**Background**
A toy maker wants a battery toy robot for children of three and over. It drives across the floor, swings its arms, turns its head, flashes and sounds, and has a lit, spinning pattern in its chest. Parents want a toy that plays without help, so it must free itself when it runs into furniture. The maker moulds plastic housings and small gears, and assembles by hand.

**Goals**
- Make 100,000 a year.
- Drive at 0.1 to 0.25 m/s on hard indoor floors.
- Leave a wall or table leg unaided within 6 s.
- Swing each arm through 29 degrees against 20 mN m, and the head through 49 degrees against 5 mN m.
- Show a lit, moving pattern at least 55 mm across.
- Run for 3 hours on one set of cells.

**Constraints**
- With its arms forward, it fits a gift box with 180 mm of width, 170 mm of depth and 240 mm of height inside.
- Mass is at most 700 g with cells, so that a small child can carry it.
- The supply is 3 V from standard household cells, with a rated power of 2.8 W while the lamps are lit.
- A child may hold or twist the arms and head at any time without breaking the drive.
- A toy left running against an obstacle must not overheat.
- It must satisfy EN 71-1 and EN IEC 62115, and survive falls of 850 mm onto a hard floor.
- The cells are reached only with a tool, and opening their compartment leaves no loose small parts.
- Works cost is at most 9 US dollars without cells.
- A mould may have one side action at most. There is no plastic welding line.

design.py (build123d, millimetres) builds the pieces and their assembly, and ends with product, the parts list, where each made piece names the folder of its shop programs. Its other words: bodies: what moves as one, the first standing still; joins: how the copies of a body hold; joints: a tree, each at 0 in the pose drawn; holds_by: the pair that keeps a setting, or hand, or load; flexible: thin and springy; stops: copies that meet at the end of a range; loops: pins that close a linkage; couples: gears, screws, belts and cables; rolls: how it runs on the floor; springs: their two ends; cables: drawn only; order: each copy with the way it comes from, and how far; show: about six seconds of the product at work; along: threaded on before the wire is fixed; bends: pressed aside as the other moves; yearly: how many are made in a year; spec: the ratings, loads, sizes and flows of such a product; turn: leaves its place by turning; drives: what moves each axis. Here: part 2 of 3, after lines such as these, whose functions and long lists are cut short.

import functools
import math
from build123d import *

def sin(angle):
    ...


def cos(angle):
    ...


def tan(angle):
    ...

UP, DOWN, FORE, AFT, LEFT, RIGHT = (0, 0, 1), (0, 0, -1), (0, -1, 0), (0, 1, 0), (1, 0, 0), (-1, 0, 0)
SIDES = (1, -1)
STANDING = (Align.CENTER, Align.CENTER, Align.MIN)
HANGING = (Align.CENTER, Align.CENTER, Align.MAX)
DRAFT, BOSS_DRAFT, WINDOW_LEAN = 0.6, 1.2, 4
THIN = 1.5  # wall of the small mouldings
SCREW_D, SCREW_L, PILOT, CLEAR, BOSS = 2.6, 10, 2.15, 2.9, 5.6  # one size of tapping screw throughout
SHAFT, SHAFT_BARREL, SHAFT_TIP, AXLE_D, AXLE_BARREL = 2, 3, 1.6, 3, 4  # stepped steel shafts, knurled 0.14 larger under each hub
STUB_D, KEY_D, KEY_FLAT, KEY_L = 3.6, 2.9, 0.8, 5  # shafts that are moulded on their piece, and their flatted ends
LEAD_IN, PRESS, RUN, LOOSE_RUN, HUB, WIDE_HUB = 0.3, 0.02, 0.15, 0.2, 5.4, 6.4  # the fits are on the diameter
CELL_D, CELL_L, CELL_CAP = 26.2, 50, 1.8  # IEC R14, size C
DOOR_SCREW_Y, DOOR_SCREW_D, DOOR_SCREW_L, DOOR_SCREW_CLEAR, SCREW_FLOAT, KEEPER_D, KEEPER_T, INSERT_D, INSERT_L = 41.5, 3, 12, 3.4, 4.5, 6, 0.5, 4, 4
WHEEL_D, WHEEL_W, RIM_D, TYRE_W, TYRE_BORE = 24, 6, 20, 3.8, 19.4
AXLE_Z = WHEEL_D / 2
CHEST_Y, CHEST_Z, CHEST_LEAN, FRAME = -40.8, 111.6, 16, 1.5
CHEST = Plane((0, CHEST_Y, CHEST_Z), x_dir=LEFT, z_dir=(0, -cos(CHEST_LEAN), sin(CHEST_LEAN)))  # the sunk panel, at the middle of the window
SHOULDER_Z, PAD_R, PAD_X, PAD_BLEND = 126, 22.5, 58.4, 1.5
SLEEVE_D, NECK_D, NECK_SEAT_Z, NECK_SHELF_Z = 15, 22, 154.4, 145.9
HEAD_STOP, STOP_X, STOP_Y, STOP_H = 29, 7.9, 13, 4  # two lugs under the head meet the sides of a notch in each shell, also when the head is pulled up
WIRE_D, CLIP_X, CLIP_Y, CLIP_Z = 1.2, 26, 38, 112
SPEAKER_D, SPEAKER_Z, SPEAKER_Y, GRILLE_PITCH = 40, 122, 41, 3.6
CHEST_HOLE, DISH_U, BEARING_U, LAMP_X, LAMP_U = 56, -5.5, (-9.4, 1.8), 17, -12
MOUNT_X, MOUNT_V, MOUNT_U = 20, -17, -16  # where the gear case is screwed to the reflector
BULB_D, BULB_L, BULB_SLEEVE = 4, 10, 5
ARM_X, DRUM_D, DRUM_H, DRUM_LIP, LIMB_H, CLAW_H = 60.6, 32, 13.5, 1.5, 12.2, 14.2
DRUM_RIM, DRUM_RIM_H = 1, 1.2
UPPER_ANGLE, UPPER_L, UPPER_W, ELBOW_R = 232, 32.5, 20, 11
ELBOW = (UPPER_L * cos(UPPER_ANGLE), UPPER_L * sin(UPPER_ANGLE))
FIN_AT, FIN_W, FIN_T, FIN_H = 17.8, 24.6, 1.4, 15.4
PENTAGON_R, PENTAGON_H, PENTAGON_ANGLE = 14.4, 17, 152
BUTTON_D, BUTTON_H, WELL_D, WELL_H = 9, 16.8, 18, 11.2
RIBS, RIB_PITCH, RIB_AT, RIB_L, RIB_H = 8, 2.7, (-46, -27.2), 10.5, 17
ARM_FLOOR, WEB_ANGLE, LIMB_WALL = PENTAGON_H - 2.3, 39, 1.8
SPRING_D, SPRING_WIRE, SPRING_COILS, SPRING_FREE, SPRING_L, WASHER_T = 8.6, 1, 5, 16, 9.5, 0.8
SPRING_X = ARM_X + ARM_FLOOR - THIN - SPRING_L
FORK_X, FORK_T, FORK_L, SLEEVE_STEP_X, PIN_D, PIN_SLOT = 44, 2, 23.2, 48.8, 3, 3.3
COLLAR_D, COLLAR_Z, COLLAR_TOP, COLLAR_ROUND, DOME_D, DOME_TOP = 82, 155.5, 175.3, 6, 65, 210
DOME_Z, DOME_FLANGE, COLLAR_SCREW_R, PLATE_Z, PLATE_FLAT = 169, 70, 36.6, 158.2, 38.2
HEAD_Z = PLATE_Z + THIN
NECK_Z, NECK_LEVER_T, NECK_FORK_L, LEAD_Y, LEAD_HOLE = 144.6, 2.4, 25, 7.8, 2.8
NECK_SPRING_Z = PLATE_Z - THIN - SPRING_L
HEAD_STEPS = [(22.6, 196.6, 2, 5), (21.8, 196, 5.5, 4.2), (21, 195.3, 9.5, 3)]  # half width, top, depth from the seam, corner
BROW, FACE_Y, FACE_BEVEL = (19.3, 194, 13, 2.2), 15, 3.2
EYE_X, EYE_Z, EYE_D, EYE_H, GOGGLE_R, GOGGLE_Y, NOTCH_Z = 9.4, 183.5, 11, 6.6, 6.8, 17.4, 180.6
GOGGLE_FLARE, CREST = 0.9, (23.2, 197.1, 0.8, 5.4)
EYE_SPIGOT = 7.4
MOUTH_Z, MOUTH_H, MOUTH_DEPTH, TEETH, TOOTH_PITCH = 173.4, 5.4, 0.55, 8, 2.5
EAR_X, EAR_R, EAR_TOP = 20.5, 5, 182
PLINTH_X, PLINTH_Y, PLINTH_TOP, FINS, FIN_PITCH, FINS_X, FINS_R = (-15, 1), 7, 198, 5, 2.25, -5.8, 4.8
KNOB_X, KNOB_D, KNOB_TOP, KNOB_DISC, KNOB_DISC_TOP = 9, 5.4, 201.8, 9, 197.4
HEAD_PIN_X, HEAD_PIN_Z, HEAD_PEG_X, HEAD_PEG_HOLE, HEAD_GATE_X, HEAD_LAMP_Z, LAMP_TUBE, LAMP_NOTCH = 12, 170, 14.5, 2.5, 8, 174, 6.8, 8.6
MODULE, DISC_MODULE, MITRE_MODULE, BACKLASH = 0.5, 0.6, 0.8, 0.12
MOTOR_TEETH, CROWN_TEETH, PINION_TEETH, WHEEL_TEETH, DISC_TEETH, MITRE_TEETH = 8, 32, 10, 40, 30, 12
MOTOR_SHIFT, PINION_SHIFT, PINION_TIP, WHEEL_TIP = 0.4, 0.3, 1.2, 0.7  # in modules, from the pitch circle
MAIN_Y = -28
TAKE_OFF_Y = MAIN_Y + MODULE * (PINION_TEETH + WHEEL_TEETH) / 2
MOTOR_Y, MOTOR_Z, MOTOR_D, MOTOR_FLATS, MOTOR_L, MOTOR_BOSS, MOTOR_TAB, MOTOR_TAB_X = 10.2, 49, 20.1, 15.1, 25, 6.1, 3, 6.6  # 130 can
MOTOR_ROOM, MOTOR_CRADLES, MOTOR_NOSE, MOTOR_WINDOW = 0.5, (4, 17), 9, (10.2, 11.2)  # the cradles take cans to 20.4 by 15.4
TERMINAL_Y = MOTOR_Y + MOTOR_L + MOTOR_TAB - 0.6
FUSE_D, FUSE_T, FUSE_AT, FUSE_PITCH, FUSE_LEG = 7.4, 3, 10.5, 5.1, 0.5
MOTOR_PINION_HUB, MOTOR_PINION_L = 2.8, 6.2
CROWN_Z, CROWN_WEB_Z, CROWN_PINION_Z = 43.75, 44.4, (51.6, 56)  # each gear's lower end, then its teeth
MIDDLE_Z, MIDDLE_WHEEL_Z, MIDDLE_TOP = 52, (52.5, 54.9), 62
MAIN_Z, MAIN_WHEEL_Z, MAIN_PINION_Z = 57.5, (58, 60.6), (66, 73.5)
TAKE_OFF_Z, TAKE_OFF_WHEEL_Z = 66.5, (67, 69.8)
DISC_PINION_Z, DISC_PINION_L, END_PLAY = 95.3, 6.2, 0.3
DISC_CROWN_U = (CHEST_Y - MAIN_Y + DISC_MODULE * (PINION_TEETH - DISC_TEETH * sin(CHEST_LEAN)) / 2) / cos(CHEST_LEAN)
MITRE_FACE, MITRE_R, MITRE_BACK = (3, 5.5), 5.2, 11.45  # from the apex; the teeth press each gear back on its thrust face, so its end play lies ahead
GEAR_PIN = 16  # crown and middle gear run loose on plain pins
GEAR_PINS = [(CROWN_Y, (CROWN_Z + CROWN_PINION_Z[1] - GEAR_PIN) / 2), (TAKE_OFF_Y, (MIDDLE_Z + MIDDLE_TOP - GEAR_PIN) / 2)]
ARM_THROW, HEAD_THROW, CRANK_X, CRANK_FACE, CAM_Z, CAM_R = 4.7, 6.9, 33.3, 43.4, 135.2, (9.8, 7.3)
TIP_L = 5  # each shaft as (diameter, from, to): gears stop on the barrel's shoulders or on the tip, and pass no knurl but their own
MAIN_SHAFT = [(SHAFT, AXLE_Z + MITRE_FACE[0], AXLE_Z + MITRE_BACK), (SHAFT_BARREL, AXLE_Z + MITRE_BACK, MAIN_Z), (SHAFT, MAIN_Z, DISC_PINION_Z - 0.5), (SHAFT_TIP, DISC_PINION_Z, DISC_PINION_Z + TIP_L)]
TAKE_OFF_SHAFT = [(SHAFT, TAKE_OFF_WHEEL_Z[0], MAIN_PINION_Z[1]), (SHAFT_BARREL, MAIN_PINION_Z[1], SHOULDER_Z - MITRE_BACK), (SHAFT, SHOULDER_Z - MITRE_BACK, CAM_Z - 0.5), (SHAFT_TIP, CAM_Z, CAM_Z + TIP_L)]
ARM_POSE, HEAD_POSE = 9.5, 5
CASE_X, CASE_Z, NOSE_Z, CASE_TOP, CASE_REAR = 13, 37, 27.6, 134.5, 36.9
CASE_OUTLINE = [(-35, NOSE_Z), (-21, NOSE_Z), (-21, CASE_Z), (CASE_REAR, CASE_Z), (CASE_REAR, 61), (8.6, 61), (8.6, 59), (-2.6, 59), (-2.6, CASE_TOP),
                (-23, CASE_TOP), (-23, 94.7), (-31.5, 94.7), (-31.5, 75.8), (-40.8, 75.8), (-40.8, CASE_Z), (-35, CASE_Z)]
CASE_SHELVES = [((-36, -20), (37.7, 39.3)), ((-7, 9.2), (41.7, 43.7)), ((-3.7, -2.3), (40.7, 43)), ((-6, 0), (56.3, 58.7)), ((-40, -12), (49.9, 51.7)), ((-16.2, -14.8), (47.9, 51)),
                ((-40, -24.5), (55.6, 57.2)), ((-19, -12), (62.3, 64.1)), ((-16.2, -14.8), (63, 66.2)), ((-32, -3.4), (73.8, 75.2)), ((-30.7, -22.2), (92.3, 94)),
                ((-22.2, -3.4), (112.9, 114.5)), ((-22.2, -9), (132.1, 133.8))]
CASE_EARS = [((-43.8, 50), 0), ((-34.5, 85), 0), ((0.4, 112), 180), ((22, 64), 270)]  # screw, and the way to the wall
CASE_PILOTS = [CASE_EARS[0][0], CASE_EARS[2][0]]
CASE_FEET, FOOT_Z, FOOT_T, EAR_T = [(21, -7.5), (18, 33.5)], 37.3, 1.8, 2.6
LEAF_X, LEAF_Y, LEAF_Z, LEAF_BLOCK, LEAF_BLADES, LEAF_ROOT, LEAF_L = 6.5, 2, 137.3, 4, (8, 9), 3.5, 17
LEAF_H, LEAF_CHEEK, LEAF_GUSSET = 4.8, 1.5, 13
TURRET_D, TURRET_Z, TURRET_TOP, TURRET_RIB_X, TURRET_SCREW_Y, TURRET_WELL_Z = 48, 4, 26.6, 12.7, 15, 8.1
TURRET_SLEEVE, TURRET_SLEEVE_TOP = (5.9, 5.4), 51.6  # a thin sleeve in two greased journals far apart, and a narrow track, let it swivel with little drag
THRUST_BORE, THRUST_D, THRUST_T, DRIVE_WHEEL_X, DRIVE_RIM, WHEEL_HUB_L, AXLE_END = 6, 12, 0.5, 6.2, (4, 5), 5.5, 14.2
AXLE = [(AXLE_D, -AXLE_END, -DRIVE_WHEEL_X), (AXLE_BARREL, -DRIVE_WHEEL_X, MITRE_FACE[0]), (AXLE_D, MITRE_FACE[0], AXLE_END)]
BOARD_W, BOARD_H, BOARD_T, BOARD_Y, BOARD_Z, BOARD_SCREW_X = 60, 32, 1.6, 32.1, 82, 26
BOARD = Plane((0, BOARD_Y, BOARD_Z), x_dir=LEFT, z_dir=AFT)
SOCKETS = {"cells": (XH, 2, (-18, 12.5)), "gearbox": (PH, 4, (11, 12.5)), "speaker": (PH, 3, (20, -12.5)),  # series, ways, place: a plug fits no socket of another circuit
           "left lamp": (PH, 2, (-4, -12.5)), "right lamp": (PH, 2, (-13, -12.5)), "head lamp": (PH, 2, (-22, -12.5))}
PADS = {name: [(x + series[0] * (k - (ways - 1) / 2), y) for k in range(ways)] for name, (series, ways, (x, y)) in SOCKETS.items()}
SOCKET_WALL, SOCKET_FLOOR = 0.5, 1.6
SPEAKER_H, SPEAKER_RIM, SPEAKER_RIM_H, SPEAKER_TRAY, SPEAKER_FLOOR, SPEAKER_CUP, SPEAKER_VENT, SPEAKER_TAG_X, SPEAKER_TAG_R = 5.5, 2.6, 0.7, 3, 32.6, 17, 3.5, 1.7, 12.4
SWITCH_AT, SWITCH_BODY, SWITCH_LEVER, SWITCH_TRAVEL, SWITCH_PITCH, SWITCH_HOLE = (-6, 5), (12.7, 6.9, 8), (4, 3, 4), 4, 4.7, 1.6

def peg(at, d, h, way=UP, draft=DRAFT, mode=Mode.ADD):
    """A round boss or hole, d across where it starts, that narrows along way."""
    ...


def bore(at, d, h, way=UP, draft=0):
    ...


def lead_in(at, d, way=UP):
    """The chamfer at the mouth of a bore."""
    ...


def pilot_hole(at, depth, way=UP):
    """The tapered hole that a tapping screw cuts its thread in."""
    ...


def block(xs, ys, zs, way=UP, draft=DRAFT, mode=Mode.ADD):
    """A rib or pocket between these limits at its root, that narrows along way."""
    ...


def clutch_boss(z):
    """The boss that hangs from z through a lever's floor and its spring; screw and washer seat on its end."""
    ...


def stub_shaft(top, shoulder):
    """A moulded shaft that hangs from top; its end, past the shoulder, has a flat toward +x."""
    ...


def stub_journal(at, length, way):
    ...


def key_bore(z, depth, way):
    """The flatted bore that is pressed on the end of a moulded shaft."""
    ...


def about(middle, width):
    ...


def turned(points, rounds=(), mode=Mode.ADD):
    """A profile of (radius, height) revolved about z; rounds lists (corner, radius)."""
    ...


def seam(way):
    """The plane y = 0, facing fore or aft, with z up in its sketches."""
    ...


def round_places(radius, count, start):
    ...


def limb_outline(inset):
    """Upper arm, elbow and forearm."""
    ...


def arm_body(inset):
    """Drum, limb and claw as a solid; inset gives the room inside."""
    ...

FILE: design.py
@functools.cache
def make_left_arm():
    with BuildPart() as rib:  # one of the arched ribs on the forearm
        with BuildSketch(Plane.XZ):
            with Locations((0, LIMB_H - 0.3)):
                Trapezoid(RIB_L, RIB_H - LIMB_H + 0.3, 80, align=(Align.CENTER, Align.MIN))
            fillet(vertices().group_by(Axis.Y)[-1], 2.2)
        extrude(amount=RIB_PITCH / 2 + 0.05, both=True)
        fillet(rib.edges().filter_by(lambda edge: abs(edge.center().Y) > 1 and edge.center().Z > LIMB_H), 0.9)
    with BuildPart() as ribs:
        with Locations(RIB_AT), GridLocations(0, RIB_PITCH, 1, RIBS):
            add(rib.part)
        block(about(RIB_AT[0], 2 * RIB_L), about(RIB_AT[1], RIBS * RIB_PITCH), (LIMB_H - 1, RIB_H + 1), draft=2, mode=Mode.INTERSECT)
    with BuildPart() as webs:  # from the socket to the drum, two of them to the limb's walls
        with BuildPart(mode=Mode.PRIVATE) as web:
            block((SLEEVE_D / 2 + 0.5, DRUM_D / 2), about(0, 1.3), (0, PENTAGON_H - THIN), DOWN)
        for angle in (WEB_ANGLE, 180, -WEB_ANGLE):
            add(web.part, rotation=(0, 0, UPPER_ANGLE + angle))
        add(arm_body(THIN * 0.75), mode=Mode.INTERSECT)
    with BuildPart() as lip:  # the drum stands out toward the body
        peg((0, 0, 0), DRUM_D, DRUM_LIP, DOWN, 2)
        bore((0, 0, 0), DRUM_D - 2 * THIN, DRUM_LIP, DOWN, -4)
        extrude(limb_outline(THIN), DRUM_LIP, dir=DOWN, mode=Mode.SUBTRACT)
    with BuildPart() as fin:  # round the upper arm
        with BuildSketch(), Locations((FIN_AT, 0)):
            RectangleRounded(FIN_T, FIN_W, 0.4)
        extrude(amount=FIN_H + 1, taper=DRAFT)
        with BuildSketch(Plane.YZ):
            RectangleRounded(FIN_W + 0.4, 2 * FIN_H, 2.6)
        extrude(amount=2 * FIN_AT, mode=Mode.INTERSECT)
    with BuildPart() as rim:  # round the drum's sunk face
        outer, top = DRUM_D / 2 - DRUM_H * tan(1), DRUM_H + DRUM_RIM_H
        turned([(outer - DRUM_RIM, DRUM_H), (outer, DRUM_H), (outer - 0.05, top), (outer - DRUM_RIM + 0.05, top)], [(2, 0.4), (3, 0.3)])
    with BuildPart() as arm:
        add([arm_body(0), ribs.part, rim.part])
        add(fin.part, rotation=(0, 0, UPPER_ANGLE))
        with BuildSketch(Plane.XY.offset(WELL_H)):  # a ring of segments in the well round the elbow's button
            with Locations(ELBOW):
                Circle(WELL_D / 2 - 1.1)
                Circle(BUTTON_D / 2 + 1.1, mode=Mode.SUBTRACT)
                with PolarLocations(7, 6):
                    Rectangle(4, 1.2, mode=Mode.SUBTRACT)
        extrude(amount=0.7)
        with BuildSketch(Plane.XY.offset(PENTAGON_H)):  # three grooves run out through each side of the pentagon
            with PolarLocations(0, 5, PENTAGON_ANGLE + 36):
                with PolarLocations(10.5, 3, -20, 40, endpoint=True):
                    Rectangle(8, 0.9)
        extrude(amount=-0.4, mode=Mode.SUBTRACT)
        for place, d, h in (((0, 0), 5, 1.8), ((-3.5, 5.5), 4.4, 1.2), ((3.5, 5.5), 4.4, 1.2)):  # domed buttons
            with BuildPart():
                peg((*place, PENTAGON_H - 0.4), d, h + 0.4, draft=8)
                fillet(edges().group_by(Axis.Z)[-1], 1.1)
        add(arm_body(THIN), mode=Mode.SUBTRACT)
        add([webs.part, lip.part])
        peg((0, 0, PENTAGON_H - THIN), SLEEVE_D + 3, PENTAGON_H - THIN, DOWN, BOSS_DRAFT)  # socket for the lever's sleeve
        bore((0, 0, ARM_FLOOR), SLEEVE_D - 0.35, ARM_FLOOR, DOWN, -1)
        clutch_boss(ARM_FLOOR)
    return arm.part


def make_right_arm():
    with BuildPart() as arm:
        add(mirror(make_left_arm(), Plane.XY, mode=Mode.PRIVATE))
    return arm.part


def fork_outline(hub, length, near):
    """A hub with a slotted arm along +x, open at its end, for a crank pin that comes in to near."""
    with BuildSketch() as fork:
        Circle(hub / 2)
        Rectangle(length, PIN_SLOT + 6.4, align=(Align.MIN, Align.CENTER))
        with Locations((near + length / 2, 0)):
            SlotCenterToCenter(length, PIN_SLOT, mode=Mode.SUBTRACT)
        with Locations((length, 0)):  # the mouth is flared to find the pin
            Polygon((0, 3), (-4.5, 0), (0, -3), align=None, mode=Mode.SUBTRACT)
        fillet(fork.vertices().group_by(Axis.X)[-1], 0.6)
    return fork.sketch


def make_shoulder_lever():  # z = 0 is the fork's inner face
    step, end = SLEEVE_STEP_X - FORK_X, ARM_X + ARM_FLOOR - FORK_X
    with BuildPart() as lever:
        extrude(fork_outline(SLEEVE_D + 3.6, FORK_L, -TAKE_OFF_Y - ARM_THROW - 0.2), FORK_T)
        peg((0, 0, FORK_T), SLEEVE_D + 2, step - FORK_T)  # a collar small enough to clear the crank's pin
        peg((0, 0, step), SLEEVE_D, end - step)
        chamfer(lever.edges().group_by(Axis.Z)[-1], 0.5)
        bore((0, 0, 0), SLEEVE_D - 2 * THIN + 0.1, end - THIN, draft=DRAFT)
        bore((0, 0, 0), BOSS + 0.3, end)
    return lever.part


def make_clutch_spring():
    with BuildPart() as spring:
        Cylinder(SPRING_D / 2, SPRING_L, align=STANDING)
        Cylinder(SPRING_D / 2 - SPRING_WIRE, SPRING_L, align=STANDING, mode=Mode.SUBTRACT)
    return spring.part


# Collar, dome and head

def make_collar():
    outer, opening, lip = COLLAR_D / 2, DOME_D / 2 + 0.5, DOME_Z + THIN
    with BuildPart() as bosses:
        for x, y in round_places(COLLAR_SCREW_R, 3, 90):
            peg((x, y, HEAD_Z), BOSS - 0.2, COLLAR_TOP - HEAD_Z, draft=-BOSS_DRAFT)
        turned([(0, COLLAR_Z), (outer - 1, COLLAR_Z), (outer - 1, COLLAR_TOP - 1), (0, COLLAR_TOP - 1)], [(2, COLLAR_ROUND - 0.8)], Mode.INTERSECT)
    with BuildPart() as collar:
        turned([(outer - 1.7, COLLAR_Z), (outer, COLLAR_Z), (outer - 0.3, COLLAR_TOP), (opening + 0.1, COLLAR_TOP), (opening, lip), (opening + 1.4, lip),
                (opening + 1.5, COLLAR_TOP - 1.7), (outer - 2, COLLAR_TOP - 1.7)], [(2, COLLAR_ROUND), (3, 0.6), (7, COLLAR_ROUND - 1.7)])
        add(bosses.part)
        for x, y in round_places(COLLAR_SCREW_R, 3, 90):
            pilot_hole((x, y, HEAD_Z), COLLAR_TOP - HEAD_Z - 2.4)
    return collar.part


def make_dome():
    r, flange, centre = DOME_D / 2, DOME_Z + THIN, DOME_TOP - DOME_D / 2
    with BuildPart() as dome:
        with BuildSketch(Plane.XZ):
            with BuildLine():
                rim = Polyline((r, centre), (r + 0.1, flange), (DOME_FLANGE / 2, flange), (DOME_FLANGE / 2, DOME_Z), (r - THIN + 0.12, DOME_Z), (r - THIN, centre))
                RadiusArc(rim @ 1, (0, DOME_TOP - THIN), THIN - r)
                Line((0, DOME_TOP - THIN), (0, DOME_TOP))
                RadiusArc((0, DOME_TOP), rim @ 0, r)
            make_face()
        revolve(axis=Axis.Z)
        for x, y in round_places(COLLAR_SCREW_R, 3, 90):  # notches for the collar's bosses
            bore((x, y, DOME_Z), BOSS + 0.5, THIN)
    return dome.part


def make_neck_plate():
    r, neck, ring = COLLAR_D / 2 - 2, NECK_D / 2, DOME_D / 2 + 0.4
    with BuildPart() as plate:
        turned([(0, PLATE_Z), (neck, PLATE_Z), (neck + 0.1, NECK_SEAT_Z), (neck + 1.6, NECK_SEAT_Z), (neck + 1.7, PLATE_Z),
                (r, PLATE_Z), (r, HEAD_Z), (ring, HEAD_Z), (ring - 0.12, DOME_Z), (ring - 1.3, DOME_Z), (ring - 1.42, HEAD_Z), (0, HEAD_Z)])
        with BuildSketch(Plane.XY.offset(NECK_SEAT_Z)):  # stop lugs, whose flanks meet the notches face to face
            Circle(neck + 1.6)
            Circle(neck + 0.1, mode=Mode.SUBTRACT)
            along, across = STOP_X / sin(HEAD_STOP), STOP_X / cos(HEAD_STOP)
            Polygon((across, 0), (0, along), (-across, 0), (0, -along), align=None, mode=Mode.INTERSECT)
        extrude(amount=-STOP_H)
        bore((HEAD_GATE_X, 0, HEAD_Z), 4.5, 0.4, DOWN)  # room for the gate marks of the head's halves
        clutch_boss(PLATE_Z)
        seat = HEAD_LAMP_Z + BULB_SLEEVE
        peg((0, LEAD_Y, HEAD_Z), LAMP_TUBE, seat + 1.2 - HEAD_Z)  # the bulb goes up this tube, and comes out of it with the head left whole
        bore((0, LEAD_Y, PLATE_Z), BULB_D + 0.5, seat - PLATE_Z, draft=DRAFT)
        bore((0, LEAD_Y, seat), BULB_D - 0.6, 1.2)
        for side in SIDES:
            peg((side * HEAD_PEG_X, 0, HEAD_Z), 2.4, 2.5, draft=3)
        for x, y in round_places(COLLAR_SCREW_R, 3, 90):
            bore((x, y, PLATE_Z), CLEAR - 0.1, THIN)
        split(bisect_by=seam(AFT).offset(-PLATE_FLAT))  # a flat for the gate
    return plate.part


def make_neck_lever():  # z = 0 is the fork's underside
    top, near = PLATE_Z - NECK_Z + NECK_LEVER_T, -TAKE_OFF_Y - HEAD_THROW - 0.5
    with BuildPart() as hollow:
        peg((0, 0, 0), NECK_D - 2 * THIN + 0.1, top - THIN)
        split(bisect_by=Plane((0, 0.5 - near, 0), z_dir=(0, cos(DRAFT), -sin(DRAFT))))  # a flat, under which the fork reaches in
    with BuildPart() as lever:
        with BuildSketch():
            add(fork_outline(NECK_D + 6, NECK_FORK_L, near), rotation=-90)
        extrude(amount=NECK_LEVER_T)
        peg((0, 0, NECK_LEVER_T), NECK_D, top - NECK_LEVER_T)
        chamfer(lever.edges().group_by(Axis.Z)[-1], 0.5)
        add(hollow.part, mode=Mode.SUBTRACT)
        block(about(0, PIN_SLOT), (-NECK_D, 0), (NECK_LEVER_T, NECK_LEVER_T + 0.8), draft=0, mode=Mode.SUBTRACT)  # room over the pin
        with BuildSketch(Plane.XY.offset(top)):  # the lamp's wires have room to the end of the clutch's slip
            Circle(BOSS / 2 + 0.15)
            SlotArc(Edge.make_circle(LEAD_Y, start_angle=90 - 2 * HEAD_STOP, end_angle=90 + 2 * HEAD_STOP), LEAD_HOLE)
        extrude(amount=-THIN, mode=Mode.SUBTRACT)
    return lever.part


def head_outline(half, top, corner, inset, plane):
    with BuildSketch(plane) as outline:
        with Locations((0, HEAD_Z + inset)):
            Rectangle(2 * (half - inset), top - HEAD_Z - 2 * inset, align=(Align.CENTER, Align.MIN))
        fillet(outline.vertices().group_by(Axis.Y)[-1], corner - inset)
    return outline.sketch


@functools.cache
def head_body(inset, way):
    """Half of the head as a solid; inset gives the room inside."""
    with BuildPart() as body:
        for side in SIDES:
            with BuildPart():
                peg((side * EAR_X, 0, HEAD_Z + 1 + inset), 2 * (EAR_R - inset), EAR_TOP - HEAD_Z - 1 - 2 * inset, draft=0)
                fillet(edges().filter_by(GeomType.CIRCLE), 2.6 - inset)
        peg((KNOB_X, 0, KNOB_DISC_TOP - 6), KNOB_D - 2 * inset, KNOB_TOP - KNOB_D / 2 - KNOB_DISC_TOP + 6, draft=0)
        with Locations((KNOB_X, 0, KNOB_TOP - KNOB_D / 2)):
            Sphere(KNOB_D / 2 - inset)
        peg((FINS_X - 2 * FIN_PITCH - 0.5 + inset, 0, PLINTH_TOP), 2 * (FINS_R - 1.1 - inset), 4 * FIN_PITCH + 1 - 2 * inset, LEFT, 0)
        if not inset:
            peg((KNOB_X, 0, KNOB_DISC_TOP - 3), KNOB_DISC, 3, draft=0)
            for k in range(FINS):
                with BuildPart():
                    x = FINS_X + (k - 2) * FIN_PITCH
                    peg((x - 1, 0, PLINTH_TOP), 2 * FINS_R, 2, LEFT, 0)
                    block(about(x, 1.25), (0, way[1] * 6), about(PLINTH_TOP, 12), way, BOSS_DRAFT, Mode.INTERSECT)
        split(bisect_by=seam(way))
        with BuildPart():
            block((PLINTH_X[0] + inset, PLINTH_X[1] - inset), (0, way[1] * (PLINTH_Y - inset)), (EAR_TOP, PLINTH_TOP - inset), way, 1)
            if not inset:
                fillet(edges().filter_by(lambda edge: abs(edge.center().Y) > 1 and edge.center().Z > EAR_TOP + 1), 0.8)
        for half, top, depth, corner in [*HEAD_STEPS, BROW] + [CREST] * (not inset):
            with BuildPart():
                extrude(head_outline(half, top, corner, inset, seam(way)), depth - inset, taper=DRAFT)
                if not inset:
                    fillet(edges().filter_by(lambda edge: abs(edge.center().Y) > depth - 0.1 and edge.center().Z > HEAD_Z + 1), 0.5)
        if way == FORE:
            half, top, depth, corner = BROW
            with BuildSketch(seam(way).offset(depth - inset)):
                with Locations((0, (HEAD_Z + top) / 2)):
                    Rectangle(2 * (half - 0.8 - inset), top - HEAD_Z - 1.6 - 2 * inset)
            extrude(amount=FACE_Y - depth, taper=math.degrees(math.atan2(FACE_BEVEL - 0.8, FACE_Y - depth)))
            with BuildSketch(seam(way).offset(FACE_Y - 1 - inset)):  # goggles, whose cheeks flare toward the chin
                r = GOGGLE_R - inset
                cheek = [(EYE_X + r + GOGGLE_FLARE, HEAD_Z + 4 + inset), (EYE_X + r - 0.2, EYE_Z + r), (EYE_X - r, EYE_Z + r), (EYE_X - r, NOTCH_Z - inset)]
                Polygon(*cheek, *[(-x, z) for x, z in cheek[::-1]], align=None)
                fillet(vertices().group_by(Axis.Y)[-1], r - 0.3)
            extrude(amount=GOGGLE_Y - FACE_Y + 1, taper=2)
    return body.part


def head_half(way):
    with BuildPart() as half:
        add(head_body(0, way))
        add(head_body(THIN, way), mode=Mode.SUBTRACT)
        for side in SIDES:  # for the neck plate's pegs
            bore((side * HEAD_PEG_X, 0, HEAD_Z - 1), HEAD_PEG_HOLE, 4)
    return half.part


def make_head_front():
    with BuildPart() as head:
        add(head_half(FORE))
        with BuildSketch(seam(FORE).offset(GOGGLE_Y)), Locations((0, MOUTH_Z)):  # the mouth is a slot, in which the teeth stand
            RectangleRounded(TEETH * TOOTH_PITCH + 1.2, MOUTH_H, 1)
        extrude(amount=-MOUTH_DEPTH, mode=Mode.SUBTRACT)
        with BuildSketch(seam(FORE).offset(GOGGLE_Y - MOUTH_DEPTH)):
            with Locations((0, MOUTH_Z)), GridLocations(TOOTH_PITCH, 0, TEETH, 1):
                RectangleRounded(1.4, MOUTH_H - 0.8, 0.4)
        extrude(amount=MOUTH_DEPTH + 0.1, taper=5)
        for side in SIDES:
            bore((side * EYE_X, -GOGGLE_Y, EYE_Z), EYE_SPIGOT + 0.1, THIN, AFT)
            peg((side * HEAD_PIN_X, THIN / 2 - GOGGLE_Y, HEAD_PIN_Z), 2.6, GOGGLE_Y - THIN / 2 + 3, AFT)  # pins into the back
    return head.part


def make_head_back():
    depth = BROW[2] - THIN / 2
    with BuildPart() as head:
        add(head_half(AFT))
        for side in SIDES:
            peg((side * HEAD_PIN_X, depth, HEAD_PIN_Z), 5.2, depth, FORE, BOSS_DRAFT)
            bore((side * HEAD_PIN_X, 0, HEAD_PIN_Z), 2.35, depth - 1, AFT, 1)
        block(about(0, LAMP_NOTCH), (0, BROW[2] - THIN), (HEAD_Z - 1, HEAD_Z + 3), AFT, WINDOW_LEAN, Mode.SUBTRACT)  # for the bulb's tube
    return head.part


def make_eye_lens():
    r, spigot = EYE_D / 2, EYE_SPIGOT / 2
    with BuildPart() as lens:
        turned([(spigot - 1, -2), (spigot, -2), (spigot, 0), (r, 0), (r, 0.8), (r - 0.5, 3), (3.5, 4.7), (2.7, 4.7), (2.5, 5.6), (1.7, 5.6), (1.5, EYE_H), (0, EYE_H),
                (0, EYE_H - 1.6), (1.2, EYE_H - 2.2), (spigot - 1.1, 2.8)], [(5, 2.5), (8, 0.4), (10, 0.6)])
    return lens.part


# Gears, cranks and shafts

def half_tooth(r, module, teeth, shift):
    """Half the angle, in radians, that a 20 degree involute tooth takes at the radius r."""
    pressure = math.radians(20)
    there = math.acos(min(1, module * teeth / 2 * math.cos(pressure) / r))
    return (math.pi / 2 + 2 * shift * math.tan(pressure) - BACKLASH / 2) / teeth + math.tan(pressure) - pressure - math.tan(there) + there


def flank(module, teeth, shift, tip):
    """Root, foot, middle and tip of a flank, as (radius, half angle)."""
    pitch = module * teeth / 2
    root, top = pitch + module * (shift - 1.25), pitch + module * tip
    foot = max(root, pitch * cos(20))
    return [(r, half_tooth(r, module, teeth, shift)) for r in (root, foot, (foot + top) / 2, top)]


def toothed(side, teeth, start=0):
    """An outline of teeth that have this flank; the first points start degrees from +x."""
    def point(k, r, angle):
        angle += math.radians(start + 360 * k / teeth)
        return r * math.cos(angle), r * math.sin(angle)

    with BuildSketch() as outline:
        with BuildLine():
            for k in range(teeth):
                rising, falling = ([point(k, r, way * angle) for r, angle in side] for way in (-1, 1))
                for points in (rising, falling):
                    if side[1][0] > side[0][0]:
                        Line(*points[:2])
                    ThreePointArc(*points[1:])
                Line(rising[-1], falling[-1])
                Line(falling[0], point(k + 1, side[0][0], -side[0][1]))
        make_face()
    return outline.sketch


def pinion_teeth(z0, z1, module=MODULE):
    extrude(Pos(0, 0, z0) * toothed(flank(module, PINION_TEETH, PINION_SHIFT, PINION_TIP), PINION_TEETH), z1 - z0, dir=UP)


def wheel_teeth(z0, z1):
    """A toothed rim on a thinner web."""
    extrude(Pos(0, 0, z0) * toothed(flank(MODULE, WHEEL_TEETH, -PINION_SHIFT, WHEEL_TIP), WHEEL_TEETH, 180 / WHEEL_TEETH), z1 - z0, dir=UP)
    bore((0, 0, z1), MODULE * WHEEL_TEETH - 4.4, z1 - z0 - THIN, DOWN, 3)


def crown_teeth(z, floor, module, teeth, mate, shift, cone):
    """Face teeth on a rim that stands on floor, their pitch circle at z, for a pinion whose axis rises outward by cone."""
    pitch, small = module * teeth / 2, module * mate / 2
    apex = (pitch - small * sin(cone)) / cos(cone)
    tip, root, ends = module * (0.85 - shift), -module * (PINION_TIP + 0.25), (-0.03 * apex, 0.14 * apex)
    along, up = Vector(cos(cone), 0, sin(cone)), Vector(-sin(cone), 0, cos(cone))
    with BuildPart() as tooth:
        for s in ends:
            r = small * (1 + s / apex)
            slope = math.tan(math.acos(small * cos(20) / r))
            half = r * (math.pi / mate - half_tooth(r, module, mate, shift)) - module * BACKLASH
            low, high = (min(half + (small - r - n) * slope, 0.46 * math.pi * module) for n in (root, tip))
            with BuildSketch(Plane(Vector(pitch, 0, z) + along * s, x_dir=AFT, z_dir=along)):
                Polygon((-low, root - 0.2), (low, root - 0.2), (low, root), (high, tip), (-high, tip), (-low, root), align=None)
        loft(ruled=True)
    inner, outer = (Vector(pitch, 0, z) + along * s + up * root for s in (ends[0] - 0.2, ends[1] + 0.2))
    turned([(0, floor), (outer.X + 0.1, floor), (outer.X + 0.1, outer.Z), (outer.X, outer.Z), (inner.X, inner.Z), (inner.X - 0.1, floor + 1.2), (0, floor + 1.2)])
    with PolarLocations(0, teeth, 180 / teeth):
        add(tooth.part)


def shaft_bore(z0, z1, d=SHAFT - PRESS):
    """A bore with a lead-in at each end: tight on a knurled shaft, unless d gives it play."""
    r = d / 2
    turned([(0, z0), (r + 0.2, z0), (r, z0 + 0.4), (r, z1 - 0.4), (r + 0.2, z1), (0, z1)], mode=Mode.SUBTRACT)


def tip_bore():
    """The blind bore whose floor stops on a shaft's tip."""
    bore((0, 0, 0), SHAFT_TIP - PRESS, TIP_L)
    lead_in((0, 0, 0), SHAFT_TIP - PRESS)


def make_motor_pinion():  # only its hub grips, on the fine knurl of the motor's shaft; it is pressed flush with the shaft's end
    with BuildPart() as pinion:
        extrude(toothed(flank(MODULE, MOTOR_TEETH, MOTOR_SHIFT, PINION_TIP), MOTOR_TEETH), MOTOR_PINION_L, dir=UP)
        peg((0, 0, 0), HUB, MOTOR_PINION_HUB, draft=0)
        bore((0, 0, 0), SHAFT - PRESS, MOTOR_PINION_HUB)
        bore((0, 0, MOTOR_PINION_HUB), SHAFT + 0.06, MOTOR_PINION_L - MOTOR_PINION_HUB)
        lead_in((0, 0, MOTOR_PINION_L), SHAFT - 0.1, DOWN)
    return pinion.part


def make_crown_gear():
    with BuildPart() as gear:
        crown_teeth(MOTOR_Z - MODULE * MOTOR_TEETH / 2, CROWN_WEB_Z, MODULE, CROWN_TEETH, MOTOR_TEETH, MOTOR_SHIFT, 0)
        peg((0, 0, CROWN_Z), HUB, CROWN_WEB_Z - CROWN_Z, draft=0)
        peg((0, 0, CROWN_WEB_Z), 6.5, CROWN_PINION_Z[0] - CROWN_WEB_Z)
        pinion_teeth(*CROWN_PINION_Z)
        shaft_bore(CROWN_Z, CROWN_PINION_Z[1], SHAFT + RUN)
    return gear.part


def make_middle_gear():
    with BuildPart() as gear:
        wheel_teeth(*MIDDLE_WHEEL_Z)
        peg((0, 0, MIDDLE_Z), HUB, 1, draft=0)
        peg((0, 0, MIDDLE_WHEEL_Z[0]), 6.5, MAIN_Z - MIDDLE_WHEEL_Z[0] - 1)
        pinion_teeth(MAIN_Z - 1, MIDDLE_TOP)
        shaft_bore(MIDDLE_Z, MIDDLE_TOP, SHAFT + RUN)
    return gear.part


def make_main_gear():
    with BuildPart() as gear:
        wheel_teeth(*MAIN_WHEEL_Z)
        peg((0, 0, MAIN_Z), HUB + 0.6, 1, draft=0)
        peg((0, 0, MAIN_WHEEL_Z[0]), 6.5, MAIN_PINION_Z[0] - MAIN_WHEEL_Z[0])
        pinion_teeth(*MAIN_PINION_Z)
        shaft_bore(MAIN_Z, MAIN_PINION_Z[1])
        bore((0, 0, MAIN_PINION_Z[0]), SHAFT + 0.06, MAIN_PINION_Z[1] - MAIN_PINION_Z[0])  # no strain under the pinion's teeth
    return gear.part


def make_take_off_gear():
    with BuildPart() as gear:
        wheel_teeth(*TAKE_OFF_WHEEL_Z)
        peg((0, 0, TAKE_OFF_Z), HUB, 1, draft=0)
        peg((0, 0, TAKE_OFF_WHEEL_Z[0]), HUB + 0.2, MAIN_PINION_Z[1] - TAKE_OFF_WHEEL_Z[0])
        shaft_bore(TAKE_OFF_Z, MAIN_PINION_Z[1])
    return gear.part


def make_disc_pinion():
    with BuildPart() as pinion:
        peg((0, 0, 0), DISC_MODULE * (PINION_TEETH + 2 * PINION_TIP) + 0.3, 1.2, draft=0)
        pinion_teeth(1.2, DISC_PINION_L, DISC_MODULE)
        tip_bore()
    return pinion.part


def make_disc_crown():  # z = 0 bears on the reflector
    with BuildPart() as gear:
        crown_teeth(BEARING_U[0] - END_PLAY / 2 - DISC_CROWN_U, 0, DISC_MODULE, DISC_TEETH, PINION_TEETH, PINION_SHIFT, CHEST_LEAN)
        peg((0, 0, 0), WIDE_HUB, KEY_L)
        key_bore(0, KEY_L, UP)
    return gear.part


def mitre_teeth():
    """Teeth on their backing disc; the apex of their cone lies at the origin, and the first points along +x."""
    virtual = MITRE_TEETH / cos(45)
    cone = MITRE_MODULE * virtual / 2
    rays = [(tan(45 + math.degrees(math.atan(r / cone - 1))), angle / cos(45)) for r, angle in flank(MITRE_MODULE, virtual, 0, 0.9)]
    loft([Pos(0, 0, z) * toothed([(z * slope, angle) for slope, angle in rays], MITRE_TEETH) for z in MITRE_FACE], ruled=True)
    peg((0, 0, 0), 2 * MITRE_R, MITRE_BACK, draft=0, mode=Mode.INTERSECT)
    peg((0, 0, MITRE_FACE[1]), 2 * MITRE_R + 0.2, 0.9, draft=0)


def make_mitre_gear():
    with BuildPart() as gear:
        mitre_teeth()
        peg((0, 0, MITRE_FACE[1]), HUB, MITRE_BACK - MITRE_FACE[1])
        shaft_bore(MITRE_FACE[0], MITRE_BACK)
    return gear.part


def make_crank_mitre():  # its flat keeps a tooth in line with the crank's pin
    with BuildPart() as gear:
        mitre_teeth()
        peg((0, 0, MITRE_FACE[1]), WIDE_HUB, MITRE_BACK - MITRE_FACE[1])
        key_bore(MITRE_BACK, KEY_L + 1, DOWN)
    return gear.part


def make_arm_crank():  # z = 0 is the face that carries the pin
    thrust = CRANK_X - CRANK_FACE
    with BuildPart() as crank:
        peg((0, 0, 0), 2 * ARM_THROW + PIN_D + 2, 2, DOWN)
        peg((0, 0, -2), WIDE_HUB, -thrust - 2, DOWN)
        block((WIDE_HUB / 2 - 0.6, WIDE_HUB / 2 + 1.2), about(0, 1.2), (thrust + 0.5, -2), DOWN)  # timing rib
        peg((ARM_THROW, 0, 0), PIN_D, FORK_X + FORK_T - CRANK_FACE + 1.4, draft=0)
        chamfer(crank.edges().group_by(Axis.Z)[-1], LEAD_IN)
        bore((0, 0, 0), WIDE_HUB - 2 * THIN, -thrust - THIN, DOWN, DRAFT)
        stub_shaft(thrust, MITRE_BACK - CRANK_FACE)
    return crank.part


def make_head_crank():
    with BuildPart() as crank:
        with BuildSketch():  # the oval closes the leaf switch twice a turn
            Ellipse(*CAM_R)
        extrude(amount=2.4)
        peg((HEAD_THROW, 0, 2.4), PIN_D + 0.1, NECK_Z - CAM_Z - 2.7)
        chamfer(crank.edges().group_by(Axis.Z)[-1], LEAD_IN)
        peg((0, 0, 2.4), HUB - 0.4, TIP_L + 1.2 - 2.4)
        tip_bore()
    return crank.part

def shaft_profile(steps):
    """The (radius, height) outline of a stepped shaft that is chamfered at both ends."""
    (r0, z0), *between, (r1, z1) = [(d / 2, z) for d, *ends in steps for z in ends]
    return [(0, z0), (r0 - LEAD_IN, z0), (r0, z0 + LEAD_IN), *between, (r1, z1 - LEAD_IN), (r1 - LEAD_IN, z1), (0, z1)]


def shaft(steps):
    with BuildPart() as rod:
        turned(shaft_profile(steps))
    return rod.part


def make_main_shaft():
    return shaft(MAIN_SHAFT)


def make_take_off_shaft():
    return shaft(TAKE_OFF_SHAFT)


def make_drive_axle():
    return shaft(AXLE)


# Gear case and turret

def case_body(inset):
    """The left half of the gear case as a solid; inset gives the room inside."""
    with BuildPart() as body:
        with BuildSketch(Plane.YZ):
            Polygon(*CASE_OUTLINE, align=None)
            if inset:
                offset(amount=-inset, kind=Kind.INTERSECTION)
        extrude(amount=CASE_X - inset, taper=DRAFT)
    return body.part


def forked_foot(x, y, z, thickness):
    """A tongue that lies on z and runs out along +x, where it forks round a screw."""
    with BuildPart(mode=Mode.PRIVATE) as foot:
        block((0, x + 3.5), about(y, CLEAR + 4.2), about(z + thickness / 2, thickness + 2 * x * tan(DRAFT)), LEFT)
        block((x, x + 4), about(y, CLEAR), about(z, 8), LEFT, -3, Mode.SUBTRACT)
        bore((x, y, z - 1), CLEAR, thickness + 2)
    return foot.part


def case_half(ear):
    """What both halves share, with ears of this height."""
    inside, grow = (0, CASE_X - THIN), 2 * (CASE_X - THIN) * tan(DRAFT)
    with BuildPart() as half:
        add(case_body(0))
        with BuildSketch(Plane.YZ):
            for place, angle in CASE_EARS:
                with Locations(Location(place, angle)):
                    SlotCenterPoint((1, 0), (2, 0), BOSS + 0.4)
        extrude(amount=ear, taper=BOSS_DRAFT)
        add([forked_foot(x, y, FOOT_Z, FOOT_T) for x, y in CASE_FEET])
        add(CHEST.location * forked_foot(MOUNT_X, MOUNT_V, MOUNT_U - EAR_T, EAR_T))  # for the reflector
        add(case_body(THIN), mode=Mode.SUBTRACT)
        for ys, (z0, z1) in CASE_SHELVES:
            block(inside, ys, (z0 - grow / 2, z1 + grow / 2), RIGHT)
        motor = about(MOTOR_Z, MOTOR_D + 2.4)
        block(inside, (MOTOR_Y - 1.5, MOTOR_Y), motor, RIGHT)
        for y in MOTOR_CRADLES:
            block(inside, about(MOTOR_Y + y, THIN), motor, RIGHT)
        with BuildSketch(seam(AFT).offset(MOTOR_Y + 1)):
            with Locations((0, MOTOR_Z)):
                Circle((MOTOR_D + MOTOR_ROOM) / 2)
                Rectangle(MOTOR_FLATS + MOTOR_ROOM, 2 * MOTOR_D, mode=Mode.INTERSECT)
                with GridLocations(MOTOR_FLATS - PRESS + 2, 10, 2, 2):  # crush ribs, which grip the smallest can
                    RegularPolygon(1, 4, mode=Mode.SUBTRACT)
        extrude(amount=MOTOR_L - 4, mode=Mode.SUBTRACT)
        bore((0, MOTOR_Y - 2, MOTOR_Z), MOTOR_BOSS + 0.1, MOTOR_L + 5, AFT)
        block((0, 1.6), (MOTOR_Y + MOTOR_L - 1, MOTOR_Y + MOTOR_L + 3), about(MOTOR_Z, 2 * MOTOR_TAB_X + 2.4), LEFT, mode=Mode.SUBTRACT)
        for y, height in ((MOTOR_CRADLES[1], FUSE_PITCH + 2.8), (MOTOR_L + 1, MOTOR_WINDOW[1])):  # for the fuse's legs, and for end caps with a boss of 10 and tags at the side
            block((0, MOTOR_WINDOW[0]), about(MOTOR_Y + y, 4), about(MOTOR_Z, height), LEFT, WINDOW_LEAN, Mode.SUBTRACT)
        bore((0, MAIN_Y, NOSE_Z - 1), TURRET_SLEEVE[0] + LOOSE_RUN, FOOT_Z + 4 - NOSE_Z)
        bore((0, MAIN_Y, TURRET_SLEEVE_TOP - 3), TURRET_SLEEVE[1] + LOOSE_RUN + 0.04, 4)
        for y, z in GEAR_PINS:  # blind seats
            bore((0, y, z - 0.1), SHAFT + 0.05, GEAR_PIN + 0.2)
        for y, z, d in ((MAIN_Y, MAIN_Z, SHAFT_BARREL), (MAIN_Y, DISC_PINION_Z, SHAFT), (TAKE_OFF_Y, MAIN_PINION_Z[1] + 3, SHAFT_BARREL), (TAKE_OFF_Y, CAM_Z, SHAFT)):  # half bores for the upright shafts
            bore((0, y, z), d + RUN, 4, DOWN)
        for y, z, d in ((MAIN_Y, MAIN_PINION_Z[1], SHAFT), (TAKE_OFF_Y, SHOULDER_Z - MITRE_BACK - 3, SHAFT_BARREL)):  # shelves that only take thrust
            bore((0, y, z), d + 0.5, 3)
        tube = CRANK_X - END_PLAY
        peg((CASE_X, TAKE_OFF_Y, SHOULDER_Z), STUB_D + 3.4, tube - CASE_X, LEFT)
        block((CASE_X, tube), (TAKE_OFF_Y - STUB_D / 2 - 2.9, TAKE_OFF_Y), about(SHOULDER_Z, 1.5), LEFT)  # timing rib: the case is closed with each crank's rib in line with it
        stub_journal((tube, TAKE_OFF_Y, SHOULDER_Z), tube - CASE_X + THIN, RIGHT)
    return half.part


def make_gear_case():
    with BuildPart() as case:
        add(mirror(case_half(SCREW_L), Plane.YZ, mode=Mode.PRIVATE))
        for y, z in CASE_PILOTS:
            peg((0, y, z), 3.9, 0.9, LEFT, 3)
        for (y, z), _ in CASE_EARS:
            pilot_hole((1, y, z), SCREW_L + 1, RIGHT)
    return case.part


def make_gear_case_cover():
    with BuildPart() as cover:
        with BuildSketch(Plane.YZ):  # post for the leaf switch
            SlotArc(Edge.make_line((LEAF_Y - 5, LEAF_Z - 4.5), (LEAF_Y, LEAF_Z)), 2.4)
        extrude(amount=LEAF_X, taper=BOSS_DRAFT)
        with BuildSketch(Plane.YZ), Locations((LEAF_Y, LEAF_Z - 3)):  # its gusset takes the screw's torque
            Polygon((2.5, 0), (-5.5, 0), (-5.5, -LEAF_GUSSET), align=None)
        extrude(amount=EAR_T, taper=BOSS_DRAFT)
        block((0, LEAF_X + 2.5), about(LEAF_Y, BOSS), about(LEAF_Z, LEAF_H + 2 * LEAF_CHEEK + 0.2), LEFT)
        block((LEAF_X, LEAF_X + 3), about(LEAF_Y, 2 * BOSS), about(LEAF_Z, LEAF_H + 0.1), LEFT, 0, Mode.SUBTRACT)  # two cheeks keep its leaves level with the cam
        add(case_body(THIN), mode=Mode.SUBTRACT)
        pilot_hole((LEAF_X, LEAF_Y, LEAF_Z), LEAF_X, RIGHT)
        add(case_half(EAR_T))
        near, far = (Vector(place) for place in CASE_PILOTS)
        with BuildSketch(Plane.YZ):  # a round seat for one pilot, a long one for the other
            with Locations(near):
                Circle(2)
            SlotCenterPoint(far, far + (far - near).normalized() * 0.2, 4)
        extrude(amount=1, mode=Mode.SUBTRACT)
        for (y, z), _ in CASE_EARS:
            bore((0, y, z), CLEAR - 0.1, EAR_T, LEFT)
    return cover.part


def make_turret():
    r, under, skirt, journal = TURRET_D / 2, TURRET_TOP - THIN, TURRET_Z + THIN, (SHAFT_BARREL + LOOSE_RUN) / 2
    boss, seat = AXLE_Z + MITRE_BACK + 0.05, NOSE_Z - THRUST_T
    with BuildPart() as turret:
        turned([(r - THIN, skirt), (r, skirt), (r - 0.25, TURRET_TOP), (THRUST_D / 2, TURRET_TOP), (THRUST_D / 2 - 0.1, seat), (TURRET_SLEEVE[0] / 2, seat), (TURRET_SLEEVE[1] / 2, TURRET_SLEEVE_TOP),
                (journal + 0.23, TURRET_SLEEVE_TOP), (journal, TURRET_TOP), (journal, boss), (WIDE_HUB / 2, boss), (WIDE_HUB / 2 + 0.1, under), (r - THIN - 0.22, under)], [(2, 2), (12, 0.8)])
        for side in SIDES:
            x = side * TURRET_RIB_X
            block(about(x, 1.9), about(0, 10), (AXLE_Z - AXLE_D / 2, under), DOWN)
            bore((x - 2, 0, AXLE_Z), AXLE_D + RUN, 4, LEFT)
            block(about(x, 4), about(0, AXLE_D + RUN), (skirt, AXLE_Z), DOWN, -5, Mode.SUBTRACT)
            peg((0, side * TURRET_SCREW_Y, under), BOSS + 0.4, under - TURRET_WELL_Z, DOWN, BOSS_DRAFT)
            pilot_hole((0, side * TURRET_SCREW_Y, TURRET_WELL_Z), under - TURRET_WELL_Z - 1)
    return turret.part


def make_turret_cover():
    top = TURRET_Z + THIN - 0.1
    with BuildPart() as cover:
        peg((0, 0, top), TURRET_D, top - TURRET_Z, DOWN, 3)
        peg((0, 0, top), TURRET_D - 2 * THIN - 0.2, 1.5, draft=3)  # pilot
        bore((0, 0, top), TURRET_D - 2 * THIN - 2.4, 1.5, draft=-3)
        for side in SIDES:
            block(about(side * TURRET_RIB_X, 1.6), about(0, 8), (top, AXLE_Z - AXLE_D / 2 - 0.15))  # keeps the axle in its notch
            block(about(side * (DRIVE_WHEEL_X + DRIVE_RIM[1] / 2), DRIVE_RIM[1] + 1), about(0, WHEEL_D - 2), (TURRET_Z, top), DOWN, mode=Mode.SUBTRACT)
            y = side * TURRET_SCREW_Y
            peg((0, y, top), 8.4, TURRET_WELL_Z - top, draft=2)
            bore((0, y, TURRET_Z), 5.6, TURRET_WELL_Z - TURRET_Z - THIN, draft=2)
            bore((0, y, TURRET_Z), CLEAR, 6)
    return cover.part


def wheel_body():
    """Web, hub and flanged rim; z runs out from the middle of the axle."""
    rim, hub, web, (flange, edge), end = RIM_D / 2, WIDE_HUB / 2, DRIVE_WHEEL_X, (DRIVE_WHEEL_X + z for z in DRIVE_RIM), DRIVE_WHEEL_X + WHEEL_HUB_L
    turned([(0, web), (rim - 0.3, web), (rim - 0.06, web + 0.4), (rim, flange), (rim + 1, flange), (rim + 1, edge), (rim - 1.4, edge), (rim - 1.5, web + THIN), (hub + 0.1, web + THIN), (hub, end), (0, end)])


def make_drive_wheel():
    with BuildPart() as wheel:
        wheel_body()
        shaft_bore(DRIVE_WHEEL_X, DRIVE_WHEEL_X + WHEEL_HUB_L, AXLE_D - PRESS)
    return wheel.part


def make_geared_wheel():
    with BuildPart() as wheel:
        mitre_teeth()
        wheel_body()
        shaft_bore(MITRE_FACE[0], DRIVE_WHEEL_X + WHEEL_HUB_L, AXLE_D - PRESS)
    return wheel.part


def make_tyre():
    with BuildPart() as tyre:
        turned([(TYRE_BORE / 2, 0), (WHEEL_D / 2, 0), (WHEEL_D / 2, TYRE_W), (TYRE_BORE / 2, TYRE_W)], [(1, 0.7), (2, 0.7)])
    return tyre.part


# Sound board and bought parts

def make_sound_board():
    with BuildPart() as board:
        with BuildSketch():
            RectangleRounded(BOARD_W, BOARD_H, 1.5)
            with Locations(*[(side * BOARD_SCREW_X, 0) for side in SIDES]):
                Circle(CLEAR / 2, mode=Mode.SUBTRACT)
            for name, (series, _, _) in SOCKETS.items():
                with Locations(*PADS[name]):
                    Circle(series[1] / 2, mode=Mode.SUBTRACT)
            with Locations(SWITCH_AT), GridLocations(SWITCH_PITCH, 0, 3, 1):
                Circle(SWITCH_HOLE / 2, mode=Mode.SUBTRACT)
        extrude(amount=BOARD_T)
    return board.part


def make_motor():
    with BuildPart() as motor:
        for less, top, length in ((0, 0, MOTOR_L - 5), (1, 5 - MOTOR_L, 5)):  # can, end cap
            with BuildSketch(Plane.XY.offset(top)):
                Circle((MOTOR_D - less) / 2)
                Rectangle(MOTOR_D + 1, MOTOR_FLATS - less, mode=Mode.INTERSECT)
            extrude(amount=-length)
        fillet(motor.faces().sort_by(Axis.Z)[-1].edges(), 0.9)
        peg((0, 0, 0), MOTOR_BOSS, 1.6, draft=0)
        peg((0, 0, -MOTOR_L), MOTOR_BOSS, 1.5, DOWN, 0)
        bore((0, 0, 2), SHAFT + 0.04, 4.6, DOWN)
        with Locations(*[(side * MOTOR_TAB_X, 0, -MOTOR_L) for side in SIDES]):
            Box(0.4, 2, MOTOR_TAB, align=HANGING)
    return motor.part


def make_motor_shaft():
    with BuildPart() as rod:
        peg((0, 0, -2.5), SHAFT, MOTOR_NOSE + 2.5, draft=0)
        chamfer(rod.edges().group_by(Axis.Z)[-1], 0.2)
    return rod.part


def make_capacitor():
    with BuildPart() as capacitor:
        Cylinder(2.5, 2)
        fillet(capacitor.edges().filter_by(GeomType.CIRCLE), 0.8)
        with Locations((0, 0, 0.75)):
            Box(2 * MOTOR_TAB_X + 1, 0.5, 0.5)  # leads
    return capacitor.part


def make_motor_fuse():  # it lies on the flat of the motor's can, so that the can's heat trips it too; one leg reaches the upper tag
    x, y = (MOTOR_FLATS + FUSE_T) / 2, MOTOR_Y + FUSE_AT
    with BuildPart() as fuse:
        peg((MOTOR_FLATS / 2, y, MOTOR_Z), FUSE_D, FUSE_T, LEFT, 0)
        fillet(fuse.edges().filter_by(GeomType.CIRCLE), 0.8)
        with BuildSketch(seam(AFT).offset(y)):
            with Locations((-x, MOTOR_Z)), GridLocations(0, FUSE_PITCH, 1, 2):
                Circle(FUSE_LEG / 2)
        extrude(amount=TERMINAL_Y - y)
        leg, tag = Vector(x, TERMINAL_Y, MOTOR_Z + FUSE_PITCH / 2), Vector(1, TERMINAL_Y, MOTOR_Z + MOTOR_TAB_X)
        peg(leg, FUSE_LEG - 0.05, (tag - leg).length, tag - leg, 0)
    return fuse.part


def make_socket(name):
    (pitch, hole, ends, width, height, _), ways, _ = SOCKETS[name]
    length = pitch * (ways - 1) + ends
    with BuildPart() as socket:
        Box(length, width, height, align=STANDING)
        with Locations((0, 0, SOCKET_FLOOR)):
            Box(length - 2 * SOCKET_WALL, width - 2 * SOCKET_WALL, height, align=STANDING, mode=Mode.SUBTRACT)
            Box(length - ends + 0.2, width, height, align=(Align.CENTER, Align.MIN, Align.MIN), mode=Mode.SUBTRACT)  # keyway
        with GridLocations(pitch, 0, ways, 1):
            Box(hole * 0.62, hole * 0.62, 3.4, align=HANGING)
    return socket.part


def make_plug(name):
    (pitch, _, ends, width, height, mated), ways, _ = SOCKETS[name]
    length = pitch * (ways - 1) + ends
    with BuildPart() as plug:
        with Locations((0, 0, SOCKET_FLOOR)):
            Box(length - 2 * SOCKET_WALL + PRESS, width - 2 * SOCKET_WALL + PRESS, mated - SOCKET_FLOOR, align=STANDING)
            Box(length - ends, width / 2, mated - SOCKET_FLOOR, align=(Align.CENTER, Align.MIN, Align.MIN))  # key
        with Locations((0, 0, mated)):
            Box(length, width, 0.8, align=HANGING)  # grip
            with GridLocations(pitch, 0, ways, 1):
                Box(WIRE_D + 0.2, WIRE_D + 0.6, mated - height, align=HANGING, mode=Mode.SUBTRACT)
    return plug.part


def make_cell():
    r = CELL_D / 2
    with BuildPart() as cell:
        turned([(0, 0), (r, 0), (r, CELL_L - CELL_CAP), (3.5, CELL_L - CELL_CAP), (3.5, CELL_L), (0, CELL_L)], [(1, 0.8), (2, 0.8), (4, 0.4)])
    return cell.part


def make_bulb():
    with BuildPart() as bulb:
        turned([(0, 0), (BULB_D / 2, 0), (BULB_D / 2, BULB_SLEEVE), (1.6, BULB_SLEEVE), (1.6, BULB_L), (0, BULB_L)], [(4, 1.5)])
    return bulb.part


def make_leaf_switch():  # about its screw, which lies along x
    with BuildPart() as switch:
        block((0, LEAF_BLOCK), (-LEAF_ROOT, 4), about(0, LEAF_H), draft=0)
        bore((0, 0, 0), CLEAR - 0.1, LEAF_BLOCK, LEFT)
        for k, x in enumerate(LEAF_BLADES):  # solder tags
            block((x - LEAF_X, x - LEAF_X + 0.15), (4, 7.5), about(2.4 * k - 1.2, 1.6), draft=0)
    return switch.part


def make_switch_leaf():
    with BuildPart() as leaf:
        block((0, 0.15), (-LEAF_ROOT - LEAF_L, -LEAF_ROOT), about(-0.6, 3), draft=0)
    return leaf.part


def make_switch_body():
    length, width, height = SWITCH_BODY
    with BuildPart() as body:
        Box(length - 0.4, width - 0.4, height, align=STANDING)
        block(about(0, length), about(0, width), (0.8, height), draft=0)  # steel frame
        with Locations((0, 0, height)):
            Box(SWITCH_LEVER[0] + SWITCH_TRAVEL + 0.2, SWITCH_LEVER[1] + 0.2, 2, mode=Mode.SUBTRACT)
        with GridLocations(SWITCH_PITCH, 0, 3, 1):
            Box(1.2, 0.4, 3.2, align=HANGING)
    return body.part


def make_switch_lever():
    with BuildPart() as lever:
        with Locations((-SWITCH_TRAVEL / 2, 0, SWITCH_BODY[2] - 0.95)):
            Box(*SWITCH_LEVER[:2], SWITCH_LEVER[2] + 0.95, align=STANDING)
    return lever.part


def make_speaker_basket():
    a, b, g = SPEAKER_D / 2 - SPEAKER_RIM - 0.8, SPEAKER_FLOOR / 2, -SPEAKER_RIM_H
    with BuildPart() as basket:
        turned([(0, -SPEAKER_TRAY), (b, -SPEAKER_TRAY), (a, g), (SPEAKER_D / 2, g), (SPEAKER_D / 2, g - 0.5), (a + 0.5, g - 0.5), (b + 0.4, -SPEAKER_TRAY - 0.5), (0, -SPEAKER_TRAY - 0.5)])
        with PolarLocations((SPEAKER_CUP + SPEAKER_FLOOR) / 4, 6):
            Cylinder(SPEAKER_VENT / 2, 100, mode=Mode.SUBTRACT)
        peg((0, 0, -SPEAKER_H), SPEAKER_CUP, SPEAKER_H - SPEAKER_TRAY, draft=0)  # the magnet in its cup
        fillet(basket.edges().group_by(Axis.Z)[0], 0.5)
    return basket.part


def make_speaker_cone():
    a, g, c = SPEAKER_D / 2 - SPEAKER_RIM, -SPEAKER_RIM_H, SPEAKER_CUP * 0.36
    roll, low = 0.07 * SPEAKER_D, -SPEAKER_TRAY + 0.6
    with BuildPart() as cone:
        with BuildSketch(Plane.XZ):  # rim, roll, cone and dome
            with BuildLine():
                for up in (0, 0.25):
                    Line((a - 0.02, g + up), (a - 0.8, g + up))
                    ThreePointArc((a - 0.8, g + up), (a - 0.8 - roll / 2, g + up + 0.1 * roll), (a - 0.8 - roll, g + up))
                    Line((a - 0.8 - roll, g + up), (c, low + up))
                    ThreePointArc((c, low + up), (c / 2, low + up + 0.19 * c), (0, low + up + 0.25 * c))
                Line((a - 0.02, g), (a - 0.02, g + 0.25))
                Line((0, low + 0.25 * c), (0, low + 0.25 * c + 0.25))
            make_face()
        revolve(axis=Axis.Z)
    return cone.part


def make_speaker_gasket():
    with BuildPart() as gasket:
        peg((0, 0, 0), SPEAKER_D, SPEAKER_RIM_H, DOWN, 0)
        bore((0, 0, 0), SPEAKER_D - 2 * SPEAKER_RIM, SPEAKER_RIM_H, DOWN)
    return gasket.part


def make_speaker_terminals():
    with BuildPart() as terminals:
        with Locations((0, -SPEAKER_TAG_R, -SPEAKER_TRAY - 0.5)):
            Box(SPEAKER_CUP * 0.38, (SPEAKER_FLOOR - SPEAKER_CUP) / 2 - 0.6, 0.6, align=HANGING)
        for side in SIDES:
            peg((side * SPEAKER_TAG_X, -SPEAKER_TAG_R, -SPEAKER_TRAY - 1.1), SPEAKER_CUP * 0.16, 0.2, DOWN, 0)  # solder
    return terminals.part


def make_washer(bore_d, outside, thickness):
    with BuildPart() as washer:
        Cylinder(outside / 2, thickness, align=STANDING)
        bore((0, 0, 0), bore_d, thickness)
    return washer.part


def make_pin(length):
    with BuildPart() as pin:
        Cylinder(SHAFT / 2, length, align=STANDING)
        chamfer(pin.edges().filter_by(GeomType.CIRCLE), 0.2)
    return pin.part


def make_insert():
    with BuildPart() as insert:
        Cylinder(INSERT_D / 2, INSERT_L, align=HANGING)
        bore((0, 0, 0), DOOR_SCREW_D, INSERT_L, DOWN)
    return insert.part


def make_door_screw():
    r = DOOR_SCREW_D / 2
    with BuildPart() as screw:
        turned([(0, -DOOR_SCREW_L), (r - 0.35, -DOOR_SCREW_L), (r, 0.35 - DOOR_SCREW_L), (r, 0), (2.8, 0), (2.8, 1.1), (1.6, 2.4), (0, 2.4)])
        cross_recess(2.4)
    return screw.part


def cross_recess(top):
    with Locations((0, 0, top)):
        Box(2.6, 0.6, 1.3, align=HANGING, mode=Mode.SUBTRACT)
        Box(0.6, 2.6, 1.3, align=HANGING, mode=Mode.SUBTRACT)


def make_screw():
    r = SCREW_D / 2
    with BuildPart() as screw:
        turned([(0, -SCREW_L), (0.25, -SCREW_L), (r, 2.1 - SCREW_L), (r, 0), (2.45, 0), (2.45, 1.25), (1.65, 2.15), (0, 2.15)])
        cross_recess(2.15)
    return screw.part


# Places

def at(point, z=UP, x=None):
    return Plane(point, x_dir=x, z_dir=z).location


def crank_angle(lever, throw):
    """How far a crank stands from straight ahead when its fork stands lever degrees from there."""
    return lever + math.degrees(math.asin(-TAKE_OFF_Y * sin(lever) / throw))


def upright(y, z=0):
    return at((0, y, z), UP, AFT)


ARM_CRANK, HEAD_CRANK = crank_angle(ARM_POSE, ARM_THROW), crank_angle(HEAD_POSE, HEAD_THROW)
ARM_SWING, HEAD_SWING = (math.degrees(math.asin(-throw / TAKE_OFF_Y)) for throw in (ARM_THROW, HEAD_THROW))
FORKS = {side: (0, -cos(ARM_POSE), side * sin(ARM_POSE)) for side in SIDES}
THROWS = {side: Vector(0, -cos(ARM_CRANK), side * sin(ARM_CRANK)) for side in SIDES}
NECK_FORK, HEAD_THROW_WAY = (sin(HEAD_POSE), -cos(HEAD_POSE), 0), Vector(sin(HEAD_CRANK), -cos(HEAD_CRANK), 0)
HEAD = Rot(0, 0, HEAD_POSE)
CLUTCHES = [*[(Vector(side * SPRING_X, 0, SHOULDER_Z), Vector(side, 0, 0)) for side in SIDES], (Vector(0, 0, NECK_SPRING_Z), Vector(UP))]  # each spring's seat and axis
HALF_TOOTH = 180 / MITRE_TEETH
ON_CHEST, ON_BOARD, ON_GRILLE = CHEST.location, BOARD.location, at((0, SPEAKER_Y, SPEAKER_Z), AFT, RIGHT)
ON_SOCKET = {name: ON_BOARD * at((*place, 0), DOWN, LEFT) for name, (_, _, place) in SOCKETS.items()}  # on the board's bare side, open toward the front
LAMPS = ("left lamp", "right lamp", "head lamp")

if __name__ == "__main__":
    screw, mitre, crank_mitre, gear_pin, arm_crank = make_screw(), make_mitre_gear(), make_crank_mitre(), make_pin(GEAR_PIN), make_arm_crank()
